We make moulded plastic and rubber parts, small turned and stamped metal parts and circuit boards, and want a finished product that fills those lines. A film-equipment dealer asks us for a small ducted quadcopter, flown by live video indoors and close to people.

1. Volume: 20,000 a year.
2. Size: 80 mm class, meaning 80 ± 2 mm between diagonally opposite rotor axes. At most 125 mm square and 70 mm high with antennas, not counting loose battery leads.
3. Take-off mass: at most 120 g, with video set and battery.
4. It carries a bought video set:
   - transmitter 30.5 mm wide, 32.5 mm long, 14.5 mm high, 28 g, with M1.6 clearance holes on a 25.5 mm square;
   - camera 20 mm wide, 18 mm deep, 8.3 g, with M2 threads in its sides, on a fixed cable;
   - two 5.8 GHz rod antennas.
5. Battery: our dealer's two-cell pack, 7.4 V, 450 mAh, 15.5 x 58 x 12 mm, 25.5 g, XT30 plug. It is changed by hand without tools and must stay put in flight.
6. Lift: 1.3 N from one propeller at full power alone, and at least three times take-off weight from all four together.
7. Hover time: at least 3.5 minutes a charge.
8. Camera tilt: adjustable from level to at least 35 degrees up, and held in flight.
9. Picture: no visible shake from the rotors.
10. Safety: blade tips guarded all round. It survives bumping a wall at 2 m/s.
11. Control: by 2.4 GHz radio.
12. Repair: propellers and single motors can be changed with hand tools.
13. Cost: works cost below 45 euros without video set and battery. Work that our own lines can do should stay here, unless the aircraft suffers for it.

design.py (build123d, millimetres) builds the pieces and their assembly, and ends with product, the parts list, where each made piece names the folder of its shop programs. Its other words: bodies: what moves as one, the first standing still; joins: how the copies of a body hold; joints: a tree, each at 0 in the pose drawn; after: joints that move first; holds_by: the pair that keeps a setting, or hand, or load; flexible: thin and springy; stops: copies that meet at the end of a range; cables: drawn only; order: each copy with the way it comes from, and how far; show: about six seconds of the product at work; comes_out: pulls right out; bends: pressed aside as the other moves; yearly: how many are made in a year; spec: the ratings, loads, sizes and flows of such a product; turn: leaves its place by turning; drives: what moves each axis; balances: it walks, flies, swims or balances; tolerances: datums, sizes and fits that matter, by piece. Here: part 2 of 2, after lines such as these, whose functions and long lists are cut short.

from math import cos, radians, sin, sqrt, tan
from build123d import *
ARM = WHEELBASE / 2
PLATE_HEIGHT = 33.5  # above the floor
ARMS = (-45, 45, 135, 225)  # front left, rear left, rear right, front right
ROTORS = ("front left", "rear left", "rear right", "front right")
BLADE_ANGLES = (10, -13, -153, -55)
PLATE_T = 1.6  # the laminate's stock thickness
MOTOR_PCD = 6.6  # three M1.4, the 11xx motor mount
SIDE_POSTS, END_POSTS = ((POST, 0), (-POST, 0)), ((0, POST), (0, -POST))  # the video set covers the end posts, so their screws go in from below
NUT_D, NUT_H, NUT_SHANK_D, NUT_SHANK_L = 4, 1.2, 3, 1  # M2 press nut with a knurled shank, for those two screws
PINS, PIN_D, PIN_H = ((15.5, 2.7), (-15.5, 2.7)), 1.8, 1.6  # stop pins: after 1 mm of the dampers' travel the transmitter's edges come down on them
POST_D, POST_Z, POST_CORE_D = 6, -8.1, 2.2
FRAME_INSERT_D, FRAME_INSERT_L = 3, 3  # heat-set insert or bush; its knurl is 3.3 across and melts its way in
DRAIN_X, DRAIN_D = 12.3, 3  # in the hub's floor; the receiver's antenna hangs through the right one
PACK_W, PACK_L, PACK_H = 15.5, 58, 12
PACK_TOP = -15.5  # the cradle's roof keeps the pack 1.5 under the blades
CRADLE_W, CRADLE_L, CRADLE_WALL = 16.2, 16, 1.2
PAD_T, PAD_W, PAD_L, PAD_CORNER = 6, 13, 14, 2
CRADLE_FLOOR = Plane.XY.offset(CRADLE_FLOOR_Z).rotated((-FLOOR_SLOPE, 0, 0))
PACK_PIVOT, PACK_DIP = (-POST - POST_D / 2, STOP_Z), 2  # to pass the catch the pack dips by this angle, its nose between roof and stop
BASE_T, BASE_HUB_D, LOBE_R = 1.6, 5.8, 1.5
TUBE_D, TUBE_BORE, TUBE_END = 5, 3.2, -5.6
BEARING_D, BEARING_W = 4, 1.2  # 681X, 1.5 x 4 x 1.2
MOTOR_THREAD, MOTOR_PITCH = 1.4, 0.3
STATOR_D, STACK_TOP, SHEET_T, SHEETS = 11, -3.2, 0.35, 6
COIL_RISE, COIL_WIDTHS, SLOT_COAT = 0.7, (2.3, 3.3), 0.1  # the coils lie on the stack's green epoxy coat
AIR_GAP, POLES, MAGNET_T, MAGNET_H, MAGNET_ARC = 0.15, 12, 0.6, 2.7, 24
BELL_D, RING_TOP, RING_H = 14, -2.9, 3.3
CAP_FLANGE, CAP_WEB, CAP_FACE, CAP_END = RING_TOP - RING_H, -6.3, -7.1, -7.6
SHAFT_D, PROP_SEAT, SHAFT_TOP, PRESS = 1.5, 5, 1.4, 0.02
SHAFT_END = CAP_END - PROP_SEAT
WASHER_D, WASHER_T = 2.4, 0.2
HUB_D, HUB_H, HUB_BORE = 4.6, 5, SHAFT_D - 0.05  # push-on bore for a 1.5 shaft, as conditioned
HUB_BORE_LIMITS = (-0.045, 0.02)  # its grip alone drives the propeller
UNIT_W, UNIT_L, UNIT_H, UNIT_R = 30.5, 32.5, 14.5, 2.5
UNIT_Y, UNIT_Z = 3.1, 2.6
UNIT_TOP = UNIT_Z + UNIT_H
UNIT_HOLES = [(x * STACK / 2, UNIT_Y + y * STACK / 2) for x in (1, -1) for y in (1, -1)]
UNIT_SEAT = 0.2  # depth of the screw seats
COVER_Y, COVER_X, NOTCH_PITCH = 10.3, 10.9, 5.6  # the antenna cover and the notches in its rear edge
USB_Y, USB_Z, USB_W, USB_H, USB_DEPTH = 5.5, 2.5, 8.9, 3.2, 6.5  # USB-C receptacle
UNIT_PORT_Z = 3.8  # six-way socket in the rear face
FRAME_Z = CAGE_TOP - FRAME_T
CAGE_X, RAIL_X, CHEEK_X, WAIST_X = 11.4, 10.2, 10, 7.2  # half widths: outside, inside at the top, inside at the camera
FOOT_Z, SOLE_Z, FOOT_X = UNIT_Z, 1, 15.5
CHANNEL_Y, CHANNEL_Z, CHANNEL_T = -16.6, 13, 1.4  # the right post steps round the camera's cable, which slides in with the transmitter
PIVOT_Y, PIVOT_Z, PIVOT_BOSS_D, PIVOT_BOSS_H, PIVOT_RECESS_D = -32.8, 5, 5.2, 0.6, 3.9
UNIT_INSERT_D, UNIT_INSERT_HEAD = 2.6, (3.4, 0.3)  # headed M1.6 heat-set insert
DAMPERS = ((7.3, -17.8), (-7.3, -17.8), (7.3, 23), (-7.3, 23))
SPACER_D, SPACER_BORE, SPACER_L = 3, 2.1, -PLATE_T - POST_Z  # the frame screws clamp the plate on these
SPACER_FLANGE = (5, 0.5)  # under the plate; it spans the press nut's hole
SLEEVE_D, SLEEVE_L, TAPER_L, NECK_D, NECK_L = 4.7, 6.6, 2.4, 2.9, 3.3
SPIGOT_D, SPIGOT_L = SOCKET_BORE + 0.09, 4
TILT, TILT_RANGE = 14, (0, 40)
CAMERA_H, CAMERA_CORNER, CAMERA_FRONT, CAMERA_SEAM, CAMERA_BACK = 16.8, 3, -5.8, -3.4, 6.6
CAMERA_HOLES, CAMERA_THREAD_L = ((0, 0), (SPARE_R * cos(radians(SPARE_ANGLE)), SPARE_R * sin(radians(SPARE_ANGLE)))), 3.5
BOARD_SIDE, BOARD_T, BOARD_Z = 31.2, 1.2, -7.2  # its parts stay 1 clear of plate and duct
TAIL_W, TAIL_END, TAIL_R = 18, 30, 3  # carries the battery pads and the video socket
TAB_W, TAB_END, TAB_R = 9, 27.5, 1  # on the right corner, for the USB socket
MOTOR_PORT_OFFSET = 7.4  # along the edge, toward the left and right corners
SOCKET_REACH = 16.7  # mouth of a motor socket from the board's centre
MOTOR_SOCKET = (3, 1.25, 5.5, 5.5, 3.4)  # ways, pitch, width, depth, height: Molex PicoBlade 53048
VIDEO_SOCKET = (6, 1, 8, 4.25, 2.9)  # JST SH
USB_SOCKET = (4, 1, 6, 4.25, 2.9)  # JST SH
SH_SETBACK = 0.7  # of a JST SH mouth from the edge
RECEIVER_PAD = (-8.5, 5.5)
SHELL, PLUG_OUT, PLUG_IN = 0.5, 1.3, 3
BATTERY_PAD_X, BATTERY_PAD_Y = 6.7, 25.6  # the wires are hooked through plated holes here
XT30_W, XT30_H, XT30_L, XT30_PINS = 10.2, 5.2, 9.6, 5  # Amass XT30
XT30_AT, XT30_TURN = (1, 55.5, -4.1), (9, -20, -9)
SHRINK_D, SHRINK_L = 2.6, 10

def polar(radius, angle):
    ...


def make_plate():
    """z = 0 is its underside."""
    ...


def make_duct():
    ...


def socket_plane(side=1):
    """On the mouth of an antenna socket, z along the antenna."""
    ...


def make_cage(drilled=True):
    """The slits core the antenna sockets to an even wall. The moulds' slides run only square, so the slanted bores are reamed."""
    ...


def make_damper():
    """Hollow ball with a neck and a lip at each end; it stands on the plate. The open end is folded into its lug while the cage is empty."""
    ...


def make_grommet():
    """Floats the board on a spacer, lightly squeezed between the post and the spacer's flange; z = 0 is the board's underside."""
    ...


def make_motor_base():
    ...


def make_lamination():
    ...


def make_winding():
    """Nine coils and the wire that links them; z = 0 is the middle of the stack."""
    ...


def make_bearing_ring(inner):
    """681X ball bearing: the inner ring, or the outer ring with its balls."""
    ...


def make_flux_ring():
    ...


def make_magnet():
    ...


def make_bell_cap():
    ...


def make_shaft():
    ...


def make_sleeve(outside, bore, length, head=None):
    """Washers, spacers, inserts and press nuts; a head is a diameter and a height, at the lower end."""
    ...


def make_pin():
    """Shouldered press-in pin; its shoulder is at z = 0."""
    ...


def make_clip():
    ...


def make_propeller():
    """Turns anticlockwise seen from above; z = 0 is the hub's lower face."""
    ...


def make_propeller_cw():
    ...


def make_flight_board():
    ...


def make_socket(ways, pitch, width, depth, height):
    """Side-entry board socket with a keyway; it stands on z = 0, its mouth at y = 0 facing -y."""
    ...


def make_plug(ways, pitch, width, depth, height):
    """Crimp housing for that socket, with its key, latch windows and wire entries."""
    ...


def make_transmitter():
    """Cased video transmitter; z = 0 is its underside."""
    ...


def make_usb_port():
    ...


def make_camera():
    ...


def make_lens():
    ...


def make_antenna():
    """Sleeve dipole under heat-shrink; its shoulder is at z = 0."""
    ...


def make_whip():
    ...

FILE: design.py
def make_xt30(male):
    """XT30 plug along +y, with the shrink sleeves on its solder cups."""
    with BuildPart() as plug:
        with BuildSketch(Plane.XZ) as section:
            Rectangle(XT30_W, XT30_H)
            chamfer(section.vertices().group_by(Axis.X)[-1 if male else 0], 1.3)
            fillet(section.vertices(), 0.8)
        extrude(amount=-XT30_L if male else -5)
        for y, length in ((-0.3, 1.3), (1.5, 0.8)):  # grip ribs
            with BuildSketch(Plane.XZ.offset(-y)):
                RectangleRounded(XT30_W + 0.6, XT30_H + 0.6, 1.6)
            extrude(amount=-length)
        with Locations((0, 1, XT30_H / 2 + 0.3), (0, 1, -XT30_H / 2 - 0.3)):  # a panel sunk in each grip
            Box(XT30_PINS, 1.4, 0.6, mode=Mode.SUBTRACT)
        with BuildSketch(Plane.XZ.offset(-XT30_L if male else -5)) as mouth:  # keyed at the minus pole
            Rectangle(XT30_W - 1.4, XT30_H - 1.4)
            chamfer(mouth.vertices().group_by(Axis.X)[-1 if male else 0], 1.1)
            with GridLocations(XT30_PINS, 0, 2, 1):
                Circle(1, mode=Mode.SUBTRACT)
        extrude(amount=5.5 if male else -5.5, mode=Mode.SUBTRACT if male else Mode.ADD)
        with BuildSketch(Plane.XZ):
            with GridLocations(XT30_PINS, 0, 2, 1):
                Circle(SHRINK_D / 2)
        extrude(amount=SHRINK_L if male else 3)
    return plug.part


def make_battery():
    with BuildPart() as pack:
        Box(PACK_W, PACK_L, PACK_H)
        fillet(pack.edges(), 1.5)
    return pack.part


def make_battery_pad():
    with BuildPart() as pad:
        with BuildSketch():
            RectangleRounded(PAD_W, PAD_L, PAD_CORNER)
        extrude(amount=PAD_T)
    return pad.part


def make_screw(d, length, head_d, head_h, socket=0):
    """A hexagon socket of that size, or else a cross recess."""
    with BuildPart() as screw:
        Cylinder(head_d / 2, head_h, align=(Align.CENTER, Align.CENTER, Align.MIN))
        fillet(screw.edges().sort_by(Axis.Z)[-1], head_h * (0.2 if socket else 0.55))
        Cylinder(d / 2, length, align=(Align.CENTER, Align.CENTER, Align.MAX))
        chamfer(screw.edges().sort_by(Axis.Z)[0], d / 8)
        with BuildSketch(Plane.XY.offset(head_h)):
            if socket:
                RegularPolygon(socket / 2, 6, major_radius=False)
            else:
                Rectangle(d, d / 4)
                Rectangle(d / 4, d)
        extrude(amount=-0.7 * head_h, mode=Mode.SUBTRACT)
    return screw.part


# ---- Places
DECK = Pos(0, 0, PLATE_HEIGHT)
STATORS = [DECK * Rot(0, 0, a) * Pos(ARM, 0, -PLATE_T) for a in ARMS]
BELLS = [Pos(place.position) * Rot(0, 0, a) for place, a in zip(STATORS, BLADE_ANGLES)]
BOARD = DECK * Pos(0, 0, BOARD_Z) * Rot(0, 0, 45)
MOTOR_PORTS = [Rot(0, 0, 90 * k) * Pos((-1) ** k * MOTOR_PORT_OFFSET, -SOCKET_REACH, BOARD_T) for k in range(4)]
VIDEO_PORT = Rot(0, 0, 135) * Pos(0, SH_SETBACK - TAIL_END, BOARD_T)
USB_PORT = Rot(0, 0, 225) * Pos(0, SH_SETBACK - TAB_END, BOARD_T)
UNIT = DECK * Pos(0, UNIT_Y, UNIT_Z)
UNIT_PORT = UNIT * Pos(0, UNIT_L / 2, UNIT_PORT_Z - VIDEO_SOCKET[4] / 2) * Rot(0, 0, 180)
CAMERA = DECK * Pos(0, PIVOT_Y, PIVOT_Z) * Rot(-TILT, 0, 0)
ANTENNAS = [DECK * socket_plane(side).location for side in (1, -1)]
PLUG = DECK * Location(XT30_AT) * Rot(0, 0, XT30_TURN[2]) * Rot(XT30_TURN[0], XT30_TURN[1], 0)
PACK = DECK * Pos(0, 0, PACK_TOP - PACK_H / 2)
PACK_PLUG = Pos(-24, -14, XT30_H / 2 + 0.3) * Rot(180, 0, 0)  # unplugged
POSTS = (*SIDE_POSTS, *END_POSTS)
FRAME_SCREWS = [*[DECK * Pos(x, y) for x, y in SIDE_POSTS], *[DECK * Pos(x, y, POST_Z - FRAME_INSERT_L) * Rot(180, 0, 0) for x, y in END_POSTS]]

if __name__ == "__main__":
    base, lamination, winding = make_motor_base(), make_lamination(), make_winding()
    outer_ring, inner_ring = make_bearing_ring(False), make_bearing_ring(True)
    cap, flux_ring, magnet, shaft = make_bell_cap(), make_flux_ring(), make_magnet(), make_shaft()
    washer, clip = make_sleeve(WASHER_D, SHAFT_D + 0.05, WASHER_T), make_clip()
    propeller, propeller_cw = make_propeller(), make_propeller_cw()
    damper, grommet, antenna, whip = make_damper(), make_grommet(), make_antenna(), make_whip()
    frame_insert, unit_insert = make_sleeve(FRAME_INSERT_D, 2, FRAME_INSERT_L), make_sleeve(UNIT_INSERT_D, 1.6, FOOT_Z - SOLE_Z, UNIT_INSERT_HEAD)
    bush, nut = make_sleeve(FRAME_INSERT_D, SPACER_BORE, FRAME_INSERT_L), make_sleeve(NUT_SHANK_D, 2, NUT_SHANK_L + NUT_H, (NUT_D, NUT_H))
    spacer, pin = make_sleeve(SPACER_D, SPACER_BORE, SPACER_L, SPACER_FLANGE), make_pin()
    motor_socket, motor_plug, video_plug = make_socket(*MOTOR_SOCKET), make_plug(*MOTOR_SOCKET), make_plug(*VIDEO_SOCKET)
    motor_screw, frame_screw = make_screw(MOTOR_THREAD, 3, 2.4, 1, 1.3), make_screw(2, 12, 3.5, 1.3)
    unit_screw, camera_screw = make_screw(1.6, 16, 2.6, 0.9, 1.3), make_screw(2, 4, 3.5, 1.3)
    bearing_seats = (-BEARING_W, TUBE_END)
    assembly = Compound(children=[
        DECK * make_duct(),  # Duct-1
        *[DECK * Pos(x, y, POST_Z) * frame_insert for x, y in SIDE_POSTS],  # Frame insert
        *[DECK * Pos(x, y, POST_Z) * bush for x, y in END_POSTS],  # Frame bush
        DECK * CRADLE_FLOOR.location * make_battery_pad(),  # Battery pad-1
        BOARD * make_flight_board(),  # Flight board-1
        *[DECK * Pos(x, y, BOARD_Z) * grommet for x, y in POSTS],  # Grommet
        *[DECK * Pos(x, y, POST_Z) * Rot(180, 0, 0) * spacer for x, y in POSTS],  # Spacer
        *[BOARD * port * motor_socket for port in MOTOR_PORTS],  # Motor socket
        *[BOARD * port * motor_plug for port in MOTOR_PORTS],  # Motor plug
        BOARD * VIDEO_PORT * make_socket(*VIDEO_SOCKET),  # Video socket-1
        *[port * video_plug for port in (BOARD * VIDEO_PORT, UNIT_PORT)],  # Video plug
        BOARD * USB_PORT * make_socket(*USB_SOCKET),  # USB socket-1
        DECK * Pos(0, 0, -PLATE_T) * make_plate(),  # Plate-1
        *[DECK * Pos(x, y) * pin for x, y in PINS],  # Stop pin
        *[DECK * Pos(x, y, -NUT_SHANK_L) * Rot(180, 0, 0) * nut for x, y in END_POSTS],  # Frame nut
        *[place * frame_screw for place in FRAME_SCREWS],  # Frame screw
        *[place * base for place in STATORS],  # Motor base
        *[place * Pos(0, 0, STACK_TOP - (k + 1) * SHEET_T) * lamination for place in STATORS for k in range(SHEETS)],  # Stator lamination
        *[place * Pos(0, 0, STACK_TOP - SHEETS * SHEET_T / 2) * winding for place in STATORS],  # Stator winding
        *[place * Pos(0, 0, z) * outer_ring for place in STATORS for z in bearing_seats],  # Bearing outer ring
        *[place * Pos(0, 0, z) * inner_ring for place in BELLS for z in bearing_seats],  # Bearing inner ring
        *[place * Pos(*polar(MOTOR_PCD / 2, a), PLATE_T) * motor_screw for place in STATORS for a in (0, 120, 240)],  # Motor screw
        *[place * cap for place in BELLS],  # Bell cap
        *[place * Pos(0, 0, RING_TOP) * flux_ring for place in BELLS],  # Rotor ring
        *[place * Rot(0, 0, k * 360 / POLES) * Pos(0, 0, RING_TOP) * magnet for place in BELLS for k in range(POLES)],  # Magnet
        *[place * shaft for place in BELLS],  # Shaft
        *[place * Pos(0, 0, WASHER_T) * washer for place in BELLS],  # Shaft washer
        *[place * Pos(0, 0, WASHER_T) * clip for place in BELLS],  # Shaft clip
        *[place * Pos(0, 0, CAP_END - HUB_H) * propeller for place in BELLS[::2]],  # Propeller CCW
        *[place * Pos(0, 0, CAP_END - HUB_H) * propeller_cw for place in BELLS[1::2]],  # Propeller CW
        *[DECK * Pos(x, y) * damper for x, y in DAMPERS],  # Damper
        DECK * make_cage(),  # Cage-1
        *[DECK * Pos(x, y, FOOT_Z) * unit_insert for x, y in UNIT_HOLES],  # Cage insert
        UNIT * make_transmitter(),  # Transmitter-1
        UNIT * Pos(UNIT_W / 2, USB_Y, USB_Z) * make_usb_port(),  # Transmitter port-1
        *[DECK * Pos(x, y, UNIT_TOP - UNIT_SEAT) * unit_screw for x, y in UNIT_HOLES],  # Transmitter screw
        CAMERA * make_camera(),  # Camera-1
        CAMERA * make_lens(),  # Camera lens-1
        *[CAMERA * Pos(side * CAGE_X, 0, 0) * Rot(0, side * 90, 0) * camera_screw for side in (1, -1)],  # Camera screw
        *[place * antenna for place in ANTENNAS],  # Antenna
        *[place * Pos(0, 0, SLEEVE_L + TAPER_L + NECK_L) * whip for place in ANTENNAS],  # Antenna tip
        PLUG * make_xt30(True),  # Battery plug-1
        PACK * make_battery(),  # Battery-1
        PACK_PLUG * make_xt30(False),  # Pack plug-1
    ])


def copies(name, first, count=1):
    return [f"{name}-{first + k}" for k in range(count)]


def of_motor(k, name, count=1):
    """The copies of a piece that belong to motor k."""
    return copies(name, k * count + 1, count)


def point(place, *at):
    return [round(v, 2) for v in (place * Pos(*at)).position]


def way(place, *along):
    return [round(v, 3) for v in ((place * Pos(*along)).position - place.position).normalized()]


def through(place, *stations, body="frame"):
    """Stations of a cable, each a point and a heading in the coordinates of place."""
    return [[body, point(place, *at), way(place, *along)] for at, along in stations]


def thread(d, pitch, start, end, male=False):
    return {"male": male, "d": d, "pitch": pitch, "from": list(start), "to": list(end)}


def screw(name, d, pitch, length):
    return {"bought": name, "material": "bolt steel 23MnB4", "finish": "blackened steel", "threads": [thread(d, pitch, (0, 0, 0), (0, 0, -length), True)]}


def motor_lead(k, phase):
    """From the plug round the arm's root, and under the arm to the coils."""
    side, pin = (1, -1)[k % 2], (phase - 1) * MOTOR_SOCKET[1]
    arm, lane, turn = DECK * Rot(0, 0, ARMS[k]), (phase - 1) * 0.9, side * (phase - 1)
    z, under = BOARD_Z + BOARD_T + MOTOR_SOCKET[4] / 2, -PLATE_T - 0.6
    return {"d": 0.8, "finish": "black rubber", "through": through(
        arm, ((SOCKET_REACH + PLUG_OUT - 0.3, side * MOTOR_PORT_OFFSET + pin, z), (1, 0, 0)),
        ((21 + 0.8 * turn, side * 4.2 + 0.3 * pin, -3.4), (0.1, -side, 0)), ((24.5 + turn, lane, under), (1, 0, 0)),
        ((ARM - 9, lane, under), (1, 0, 0)), ((ARM - 4.2, lane, -PLATE_T + STACK_TOP + COIL_RISE), (1, 0, -0.7)))}


def video_wire(k, colour):
    """From the socket on the board's tail, round the plate's rear edge to the transmitter: on the centre line, between the rotors."""
    pin, mouth = (k - 2.5) * VIDEO_SOCKET[1], VIDEO_SOCKET[4] / 2
    return {"d": 0.6, "finish": f"{colour} plastic", "through": [
        *through(BOARD * VIDEO_PORT, ((pin, PLUG_IN, mouth), (0, -1, 0)), ((pin, -PLUG_OUT, mouth), (0, -1, 0))),
        *through(DECK, ((-0.8 * pin, TAIL_END + 4, -1), (0, 0, 1)), ((-0.8 * pin, TAIL_END - 2, 5.8), (0, -1, 0.3))),
        *through(UNIT_PORT, ((pin, -PLUG_OUT, mouth), (0, 1, 0)), ((pin, PLUG_IN, mouth), (0, 1, 0)))]}


def battery_wire(side, colour):
    """From its hole along the land under the board's tail, and out between the rear rings."""
    z = BOARD_Z - 1
    return {"d": 2, "finish": f"{colour} plastic", "through": [
        *through(DECK, ((side * BATTERY_PAD_X, BATTERY_PAD_Y, z), (-0.9 * side, 1, 0)), ((side * XT30_PINS / 2, TAIL_END + 5, z + 0.3), (0, 1, 0.1))),
        *through(PLUG, ((side * XT30_PINS / 2, -SHRINK_L, 0), (0, 1, 0)))]}


def pack_wire(side, colour):
    """80 long, so that it reaches round to the aircraft's plug where that stands."""
    return {"d": 1.8, "finish": f"{colour} plastic", "through": [
        *through(PACK, ((side * 2.2 - 2, PACK_L / 2, -3), (0, 1, 0)), ((-13, PACK_L / 2 + 13, -6 + side), (-1, 0, -0.2)), ((-24 + side * 1.1, PACK_L / 2, -9), (0, -1, 0)), body="pack"),
        *through(PACK_PLUG, ((side * XT30_PINS / 2, -3, 0), (0, 1, 0)))]}


def receiver_antenna():
    """A quarter wave of wire, laid through the hub's floor and down the cradle's side, clear of the propellers."""
    return {"d": 0.6, "finish": "black plastic", "through": [
        *through(BOARD, ((*RECEIVER_PAD, 0), (0, 0, -1))),
        *through(DECK, ((-DRAIN_X, 0, PACK_TOP + CRADLE_WALL), (0, 0, -1)), ((-10.3, -3, -25), (0, 0, -1)), ((-10.2, 1, -29), (0, 1, 0)), ((-10.2, 6, -29), (0, 1, 0)))]}


def antenna_feed(side):
    """Plugged in under the transmitter's cover before that slides into the cage."""
    rear, lane = UNIT_Y + UNIT_L / 2, 0.45 * side
    return {"d": 0.8, "finish": "black rubber", "through": [
        *through(ANTENNAS[side < 0], ((0, 0, -SPIGOT_L), (0, 0, -1))),
        *through(DECK, ((side * 5.2, 20.7, 10.9), (-side, -0.05, -0.05)), ((0, 20.4, 10.5 + lane), (-side, -0.1, 0)), ((-side * 6, rear + 0.6, 10), (-side, 0, 0)),
                 ((-side * 8.8, rear + 0.6, 12.8), (0, 0, 1)), ((-side * 6, rear + 0.6, 15.6), (side, 0, 0)), ((0, rear + 2.8, 15.6 + lane), (side, 0, 0)),
                 ((side * NOTCH_PITCH / 2, rear - 0.2, 15.2 + lane), (0, -1, 0)))]}


def camera_cable():
    """A limp sleeve of micro-coax strands, each 0.3 thick; its spare length lies in flat turns between transmitter and camera."""
    turn = [((4, 4), (1, 0)), ((8, 0), (0, -1)), ((4, -4), (-1, 0)), ((-4, -4), (-1, 0)), ((-8, 0), (0, 1)), ((-4, 4), (1, 0))]
    stations = [((x, -15.4 - min(1.1 * k, 3 + 0.35 * k), 11.2 + z), (u, -0.1, w)) for k, ((x, z), (u, w)) in enumerate((turn * 3)[:15])]
    return {"d": 3, "finish": "black fabric", "through": [
        *through(DECK, ((-3, UNIT_Y - UNIT_L / 2, (CHANNEL_Z + FRAME_Z) / 2), (0.6, -1, 0)), *stations), *through(CAMERA, ((-2, CAMERA_BACK, 3), (-0.4, -1, 0)), body="camera")]}


def motor_steps(k):
    """Motor k is built aside: stator, bell, then washer and clip. Each bell is balanced with dabs of epoxy putty in its cap."""
    one = lambda name: of_motor(k, name)
    outer, inner = of_motor(k, "Bearing outer ring", 2), of_motor(k, "Bearing inner ring", 2)
    return [
        {"group": f"bell {k + 1}", "steps": [
            {"put": one("Bell cap")}, {"put": one("Shaft"), "from": UP, "travel": 10}, {"put": one("Rotor ring"), "from": UP, "travel": 12},
            {"put": of_motor(k, "Magnet", POLES), "from": UP, "travel": 10}]},
        {"group": f"motor {k + 1}", "steps": [
            {"put": one("Motor base")}, *[{"put": [sheet], "from": DOWN, "travel": 5} for sheet in of_motor(k, "Stator lamination", SHEETS)],
            {"put": one("Stator winding"), "in_place": "wound"},
            {"put": [outer[0], inner[0]], "from": UP, "travel": 4}, {"put": [outer[1], inner[1]], "from": DOWN, "travel": 4},
            {"put": [f"@bell {k + 1}"], "from": DOWN, "travel": 10}, {"put": one("Shaft washer"), "from": UP, "travel": 3},
            {"put": one("Shaft clip"), "from": way(BELLS[k], -1, 0, 0), "travel": 8}]}]


def motor_joins(k):
    base, ring, cap, shaft = (f"{name}-{k + 1}" for name in ("Motor base", "Rotor ring", "Bell cap", "Shaft"))
    sheets = of_motor(k, "Stator lamination", SHEETS)
    return [*[[sheet, base, "glue"] for sheet in sheets], [f"Stator winding-{k + 1}", sheets[0], "glue"],
            *[[outer, base, "press"] for outer in of_motor(k, "Bearing outer ring", 2)],
            *[[magnet, ring, "glue"] for magnet in of_motor(k, "Magnet", POLES)],
            [ring, cap, "glue"], [shaft, cap, "press"], [PROPELLERS[k], shaft, "press"], [f"Shaft clip-{k + 1}", shaft, "snap"],
            [f"Motor socket-{k + 1}", "Flight board-1", "solder"], [f"Motor plug-{k + 1}", f"Motor socket-{k + 1}", "press"]]  # a friction latch


UP, DOWN, REAR = [0, 0, 1], [0, 0, -1], [0, 1, 0]
PROPELLERS = ("Propeller CCW-1", "Propeller CW-1", "Propeller CCW-2", "Propeller CW-2")
CAMERA_NAME = "4K camera module 1/1.7 inch, 155 degrees"
UNIT_NAME = "HD video transmitter 5.8 GHz, 7.4 to 26.4 V, cased"
ANTENNA_NAME = "sleeve dipole antenna 5.8 GHz with U.FL feed"
BEARING = {"bought": "ball bearing 681X 1.5x4x1.2", "material": "bearing steel 100Cr6", "finish": "steel"}
WHITE = {"material": "PA6", "finish": "#e4e2d6 plastic"}
BLACK = "#222326 plastic"

product = {
    "name": "Ducted 80 mm FPV quadcopter",
    "yearly": 20000,
    "pieces": {
        "Duct": {"folder": "duct", "material": "PA6", "finish": BLACK},
        "Plate": {"folder": "plate", "material": "FR4", "finish": "#303134 plastic"},
        "Cage": {"folder": "cage", "material": "PA6", "finish": "#2c2d30 plastic"},
        "Damper": {"folder": "damper", "material": "silicone", "finish": "black rubber"},
        "Grommet": {"folder": "grommet", "material": "silicone", "finish": "black rubber"},
        "Battery pad": {"folder": "battery_pad", "material": "foam", "finish": "black rubber"},  # self-adhesive closed-cell EPDM
        "Propeller CCW": {"folder": "propeller_ccw", "material": "PA6", "finish": "#101114 plastic"},
        "Propeller CW": {"folder": "propeller_cw", "material": "PA6", "finish": "#101114 plastic"},
        "Motor base": {"folder": "motor_base", "material": "aluminium 6061-T6", "finish": "black anodised aluminium",
                       "threads": [thread(MOTOR_THREAD, MOTOR_PITCH, (*polar(MOTOR_PCD / 2, a), 0), (*polar(MOTOR_PCD / 2, a), -BASE_T)) for a in (0, 120, 240)]},
        "Stator lamination": {"folder": "stator_lamination", "material": "electrical steel M270-35A", "finish": "#6f9a62 paint"},
        "Bell cap": {"folder": "bell_cap", "material": "aluminium 6061-T6", "finish": "#5c1a1a anodised aluminium"},
        "Rotor ring": {"folder": "rotor_ring", "material": "free-cutting steel 11SMnPb30", "finish": "blackened steel"},
        "Shaft": {"folder": "shaft", "material": "stainless steel 420", "finish": "stainless steel"},
        "Flight board": {"folder": "flight_board", "material": "FR4", "finish": "black plastic"},
        "Stator winding": {"bought": "stator winding of enamelled copper wire 0.3, brushless motor 1102 14000 KV, 7.4 V 84 W", "material": "copper", "finish": "copper", "grams": 0.55},
        "Magnet": {"bought": "arc magnet N52H 2.5x2.7x0.6", "material": "neodymium", "finish": "nickel", "grams": 0.031},
        "Bearing outer ring": {**BEARING, "grams": 0.05},
        "Bearing inner ring": {**BEARING, "grams": 0.02},
        "Shaft washer": {"bought": "shim washer 1.5x2.4x0.2", "material": "brass C260", "finish": "brass"},
        "Shaft clip": {"bought": "E-clip DIN 6799 size 1.2", "material": "spring steel", "finish": "steel", "flexible": True},
        "Motor screw": screw("low socket head screw M1.4x3 with thread lock patch", MOTOR_THREAD, MOTOR_PITCH, 3),
        "Frame screw": screw("cross pan head screw M2x12 JIS B1111 with thread lock patch", 2, 0.4, 12),
        "Transmitter screw": screw("low socket head screw M1.6x16 with thread lock patch", 1.6, 0.35, 16),
        "Camera screw": screw("cross pan head screw M2x4 JIS B1111 with thread lock patch", 2, 0.4, 4),
        "Stop pin": {"folder": "stop_pin", "material": "brass C360", "finish": "nickel"},  # turned, with a knurled shank
        "Spacer": {"folder": "spacer", "material": "aluminium 6061-T6", "finish": "aluminium"},  # turned
        "Frame insert": {"bought": "INSERT M2x3"},
        "Frame bush": {"folder": "frame_bush", "material": "brass C360", "finish": "brass"},  # turned, and knurled 3.3 across
        "Frame nut": {"bought": "press nut M2 with knurled shank 3x1", "material": "stainless steel 303", "finish": "stainless steel", "threads": [thread(2, 0.4, (0, 0, 0), (0, 0, -NUT_SHANK_L - NUT_H))]},
        "Cage insert": {"bought": "headed brass heat-set insert M1.6x1.6", "material": "brass C360", "finish": "brass", "threads": [thread(1.6, 0.35, (0, 0, 0), (0, 0, SOLE_Z - FOOT_Z))]},
        "Motor socket": {"bought": "board socket 1.25 mm 3 ways, side entry", **WHITE, "grams": 0.12},
        "Motor plug": {"bought": "crimp plug 1.25 mm 3 ways", **WHITE, "grams": 0.06},
        "Video socket": {"bought": "board socket JST SH 6 ways, side entry", **WHITE, "grams": 0.15},
        "Video plug": {"bought": "crimp plug JST SH 6 ways", **WHITE, "grams": 0.07},
        "USB socket": {"bought": "board socket JST SH 4 ways, side entry", **WHITE, "grams": 0.12},
        "Transmitter": {"bought": UNIT_NAME, "material": "aluminium A380", "finish": "#3b3c40 paint", "grams": 27.6},
        "Transmitter port": {"bought": UNIT_NAME, "material": "stainless steel 304", "finish": "stainless steel", "grams": 0.4},
        "Camera": {"bought": CAMERA_NAME, "material": "aluminium A380", "finish": "#2f3033 paint", "grams": 8,
                   "threads": [thread(2, 0.4, (side * CHEEK_X, y, z), (side * (CHEEK_X - CAMERA_THREAD_L), y, z)) for side in (1, -1) for y, z in CAMERA_HOLES]},
        "Camera lens": {"bought": CAMERA_NAME, "material": "glass", "finish": "#1c2a20 plastic", "grams": 0.3},
        "Antenna": {"bought": ANTENNA_NAME, "material": "PVC", "finish": BLACK, "grams": 0.6},
        "Antenna tip": {"bought": ANTENNA_NAME, "material": "copper", "finish": "silver", "grams": 0.03},
        "Battery plug": {"bought": "XT30 male plug 15 A, 30 A peak", "material": "PA6", "finish": "#2c2d30 plastic", "grams": 1.2},
        "Battery": {"bought": "LiPo battery 2S 7.4 V 450 mAh 75C", "material": "PET", "finish": "#141416 plastic", "grams": 25.5},
        "Pack plug": {"bought": "XT30 female plug 15 A, 30 A peak", "material": "PA6", "finish": BLACK, "grams": 1},
    },
    "tolerances": {hand: {"features": [{"at": [0, 0, HUB_H / 2], "size": list(HUB_BORE_LIMITS)}]} for hand in ("Propeller CCW", "Propeller CW")},
    "bodies": {
        "frame": ["Duct-1"],  # with the cage and the board, which float about a millimetre on their rubber
        **{f"{name} bell": [*[f"{piece}-{k + 1}" for piece in ("Bell cap", "Rotor ring", "Shaft", "Shaft washer", "Shaft clip")],
                            *of_motor(k, "Magnet", POLES), *of_motor(k, "Bearing inner ring", 2), PROPELLERS[k]] for k, name in enumerate(ROTORS)},
        "pack": ["Battery-1"],
        "camera": ["Camera-1", "Camera lens-1", *copies("Camera screw", 1, 2)],
    },
    "joins": [
        *[join for k in range(4) for join in motor_joins(k)],
        # The knurled inserts are pressed in hot, so that the plastic flows round them
        *[[insert, "Duct-1", "press"] for insert in [*copies("Frame insert", 1, 2), *copies("Frame bush", 1, 2)]],
        *[[insert, "Cage-1", "press"] for insert in copies("Cage insert", 1, 4)],
        *[[pressed, "Plate-1", "press"] for pressed in [*copies("Frame nut", 1, 2), *copies("Stop pin", 1, 2)]],
        *[[damper, held, "snap"] for damper in copies("Damper", 1, 4) for held in ("Plate-1", "Cage-1")],
        *[[grommet, "Flight board-1", "snap"] for grommet in copies("Grommet", 1, 4)],
        *[[antenna, "Cage-1", "press"] for antenna in copies("Antenna", 1, 2)],
        ["Video socket-1", "Flight board-1", "solder"], ["USB socket-1", "Flight board-1", "solder"],
        ["Video plug-1", "Video socket-1", "press"], ["Video plug-2", "Transmitter-1", "press"],  # friction latches
        ["Battery pad-1", "Duct-1", "glue"],
    ],
    "joints": [
        *[{"name": f"{name} rotor", "type": "hinge", "on": "frame", "moves": f"{name} bell", "at": point(STATORS[k], 0, 0, TUBE_END / 2), "axis": UP} for k, name in enumerate(ROTORS)],
        {"name": "camera tilt", "type": "hinge", "on": "frame", "moves": "camera", "at": point(CAMERA, 0, 0, 0), "axis": [-1, 0, 0],
         "range": [limit - TILT for limit in TILT_RANGE], "holds_by": ["Camera screw-1", "Cage-1"]},
        # The pack slides along the cradle's roof to its stop, and the foam pad, squeezed by a quarter, lifts its tail in front of the catch. Pressed down, it comes out.
        {"name": "pack change", "type": "turn-slide", "on": "frame", "moves": "pack", "at": point(DECK, 0, *PACK_PIVOT), "axis": [0, *polar(1, -PACK_DIP)], "about": [-1, 0, 0],
         "range": {"turn": [0, PACK_DIP], "slide": [0, PACK_L + 10]}, "after": {"pack change.turn": PACK_DIP}, "comes_out": True, "holds_by": ["Battery pad-1", "Battery-1"]},
    ],
    "stops": [*[{"joint": "camera tilt", "at": limit - TILT, "between": ["Camera-1", "Cage-1"]} for limit in TILT_RANGE],
              {"joint": "pack change.slide", "at": 0, "between": ["Battery-1", "Duct-1"]}],
    "bends": [["Battery pad-1", "Battery-1"]],
    # 14,000 rpm/V gives 0.68 mN m an ampere: 7 mN m at 10.5 A, and 103,600 rpm unloaded at 7.4 V; a propeller takes that torque at 55,000 rpm.
    "drives": [{"joint": f"{name} rotor", "by": [f"Stator winding-{k + 1}", f"Rotor ring-{k + 1}"], "rated": 0.0035, "peak": 0.007, "speed": 103600 * 6, "brake": False}
               for k, name in enumerate(ROTORS)],
    "balances": True,

    # Rails
    #   battery 7.4 V: 2S 450 mAh pack, XT30 plug and two 20 AWG wires to J1; 5 A in a hover.
    #     One motor alone takes 10.5 A. With all four at full throttle the 60 mOhm of pack and leads hold the sum to 30 A (35 A from a fresh pack) and 0.9 N a propeller.
    #     The processor reads the pack's current over a shunt and eases the motors to hold it to the XT30's 30 A at peak and 15 A lasting.
    #     The board's copper bears 30 A lasting. As in all such aircraft, no fuse or cut-out can stop the motors in flight:
    #     the processor reads the pack's voltage and warns the pilot, the plug isolates, and the pack is charged outside.
    #   9 V, 1.2 A: step-up U6, over J6 and the red and black video wires to the transmitter, which feeds the camera
    #   5 V, 0.3 A: step-down U5 through D4, or the USB socket J7 through D2; it feeds only U7
    #   3.3 V, 0.3 A: regulator U7, for processor U1, gyro U2, log memory U3, receiver U4 and motor controllers U8 to U11
    # Motors 1 to 4, 10.5 A at most: controllers U8 to U11, gate drivers U12 to U23 on the battery rail and twelve 12 A half bridges, over J2 to J5 and three leads each.
    # They have no brake and no encoder: the rotor's angle is read from the idle phase. Disarming by radio opens all bridges.
    # Sensors: gyro and accelerometer U2 on the board; the camera over its own cable to the transmitter.
    # Antennas: two coaxial feeds from the transmitter; the receiver's quarter-wave wire on J8.
    "cables": [
        *[motor_lead(k, phase) for k in range(4) for phase in range(3)],
        *[video_wire(k, colour) for k, colour in enumerate(("red", "black", "white", "grey", "brown", "yellow"))],
        battery_wire(-1, "red"), battery_wire(1, "black"), pack_wire(1, "red"), pack_wire(-1, "black"),
        antenna_feed(1), antenna_feed(-1), receiver_antenna(), camera_cable(),
    ],
    "order": [
        *[step for k in range(4) for step in motor_steps(k)],
        {"group": "video set", "steps": [
            {"put": ["Cage-1"]}, {"put": copies("Cage insert", 1, 4), "from": DOWN, "travel": 5}, {"put": copies("Damper", 1, 4), "from": DOWN, "travel": 6},
            # The transmitter comes with camera and antennas on their cables, which are led in from below
            {"put": ["Transmitter-1", "Transmitter port-1"], "from": [-1, 0, 0], "travel": 36}, {"put": copies("Transmitter screw", 1, 4), "from": UP, "travel": 20},
            {"put": ["Camera-1", "Camera lens-1"], "from": [0, -1, 0], "travel": 20},
            {"put": ["Camera screw-1"], "from": [1, 0, 0], "travel": 6}, {"put": ["Camera screw-2"], "from": [-1, 0, 0], "travel": 6},
            *[{"put": [f"Antenna-{k + 1}", f"Antenna tip-{k + 1}"], "from": way(place, 0, 0, 1), "travel": 8} for k, place in enumerate(ANTENNAS)],
            {"put": ["Video plug-2"], "from": REAR, "travel": 12}]},
        {"group": "airframe", "steps": [
            {"put": ["Plate-1"]}, {"put": [*copies("Frame nut", 1, 2), *copies("Stop pin", 1, 2)], "from": UP, "travel": 4},
            *[step for k in range(4) for step in ({"put": [f"@motor {k + 1}"], "from": DOWN, "travel": 10}, {"put": of_motor(k, "Motor screw", 3), "from": UP, "travel": 6})],
            {"put": ["@video set"], "from": UP, "travel": 25}]},  # each damper is pulled through by its tail, from the plate's open underside
        {"group": "board", "steps": [
            {"put": ["Flight board-1"]}, {"put": [*copies("Motor socket", 1, 4), "USB socket-1", "Video socket-1"], "from": UP, "travel": 6},
            {"put": ["Battery plug-1"], "from": REAR, "travel": 10},
            {"put": copies("Grommet", 1, 4), "from": UP, "travel": 6}, {"put": copies("Spacer", 1, 4), "from": UP, "travel": 8}]},
        {"put": ["Duct-1"]}, {"put": [*copies("Frame insert", 1, 2), *copies("Frame bush", 1, 2)], "from": UP, "travel": 5}, {"put": ["Battery pad-1"], "path": [[0, 0, 3], [0, 40, 0]]},
        {"put": ["@board"], "from": UP, "travel": 15}, {"put": ["@airframe"], "from": UP, "travel": 20},
        {"put": copies("Frame screw", 1, 2), "from": UP, "travel": 14}, {"put": copies("Frame screw", 3, 2), "from": DOWN, "travel": 14},
        *[{"put": [f"Motor plug-{k + 1}"], "from": way(BOARD * port, 0, -1, 0), "travel": 5} for k, port in enumerate(MOTOR_PORTS)],
        {"put": ["Video plug-1"], "from": REAR, "travel": 5}, {"put": list(PROPELLERS), "from": DOWN, "travel": 10},
        {"put": ["Battery-1"], "turn": {"at": point(DECK, 0, *PACK_PIVOT), "axis": [-1, 0, 0], "angle": PACK_DIP}, "from": [0, *polar(1, -PACK_DIP)], "travel": 90},
        {"put": ["Pack plug-1"], "from": [-1, 0, 0], "travel": 10},
    ],
    "show": [
        {"move": {"camera tilt": TILT_RANGE[1] - TILT}, "seconds": 1},
        {"move": {"camera tilt": 0}, "seconds": 0.8},
        {"move": {f"{name} rotor": (-1) ** k * 360 for k, name in enumerate(ROTORS)}, "seconds": 1.2},
        {"move": {f"{name} rotor": (-1) ** k * 3240 for k, name in enumerate(ROTORS)}, "seconds": 3, "steady": True},
    ],
    # 73 g for the aircraft and 27 g for its pack. Each propeller lifts 1.3 N at full thrust.
    "spec": {"grams": 100, "size": [112, None, None], "volts": 7.4, "loads": [{"on": PROPELLERS[0], "newtons": 1.3, "way": UP, "at": point(BELLS[0], 0, 0, SHAFT_END)}]},
}
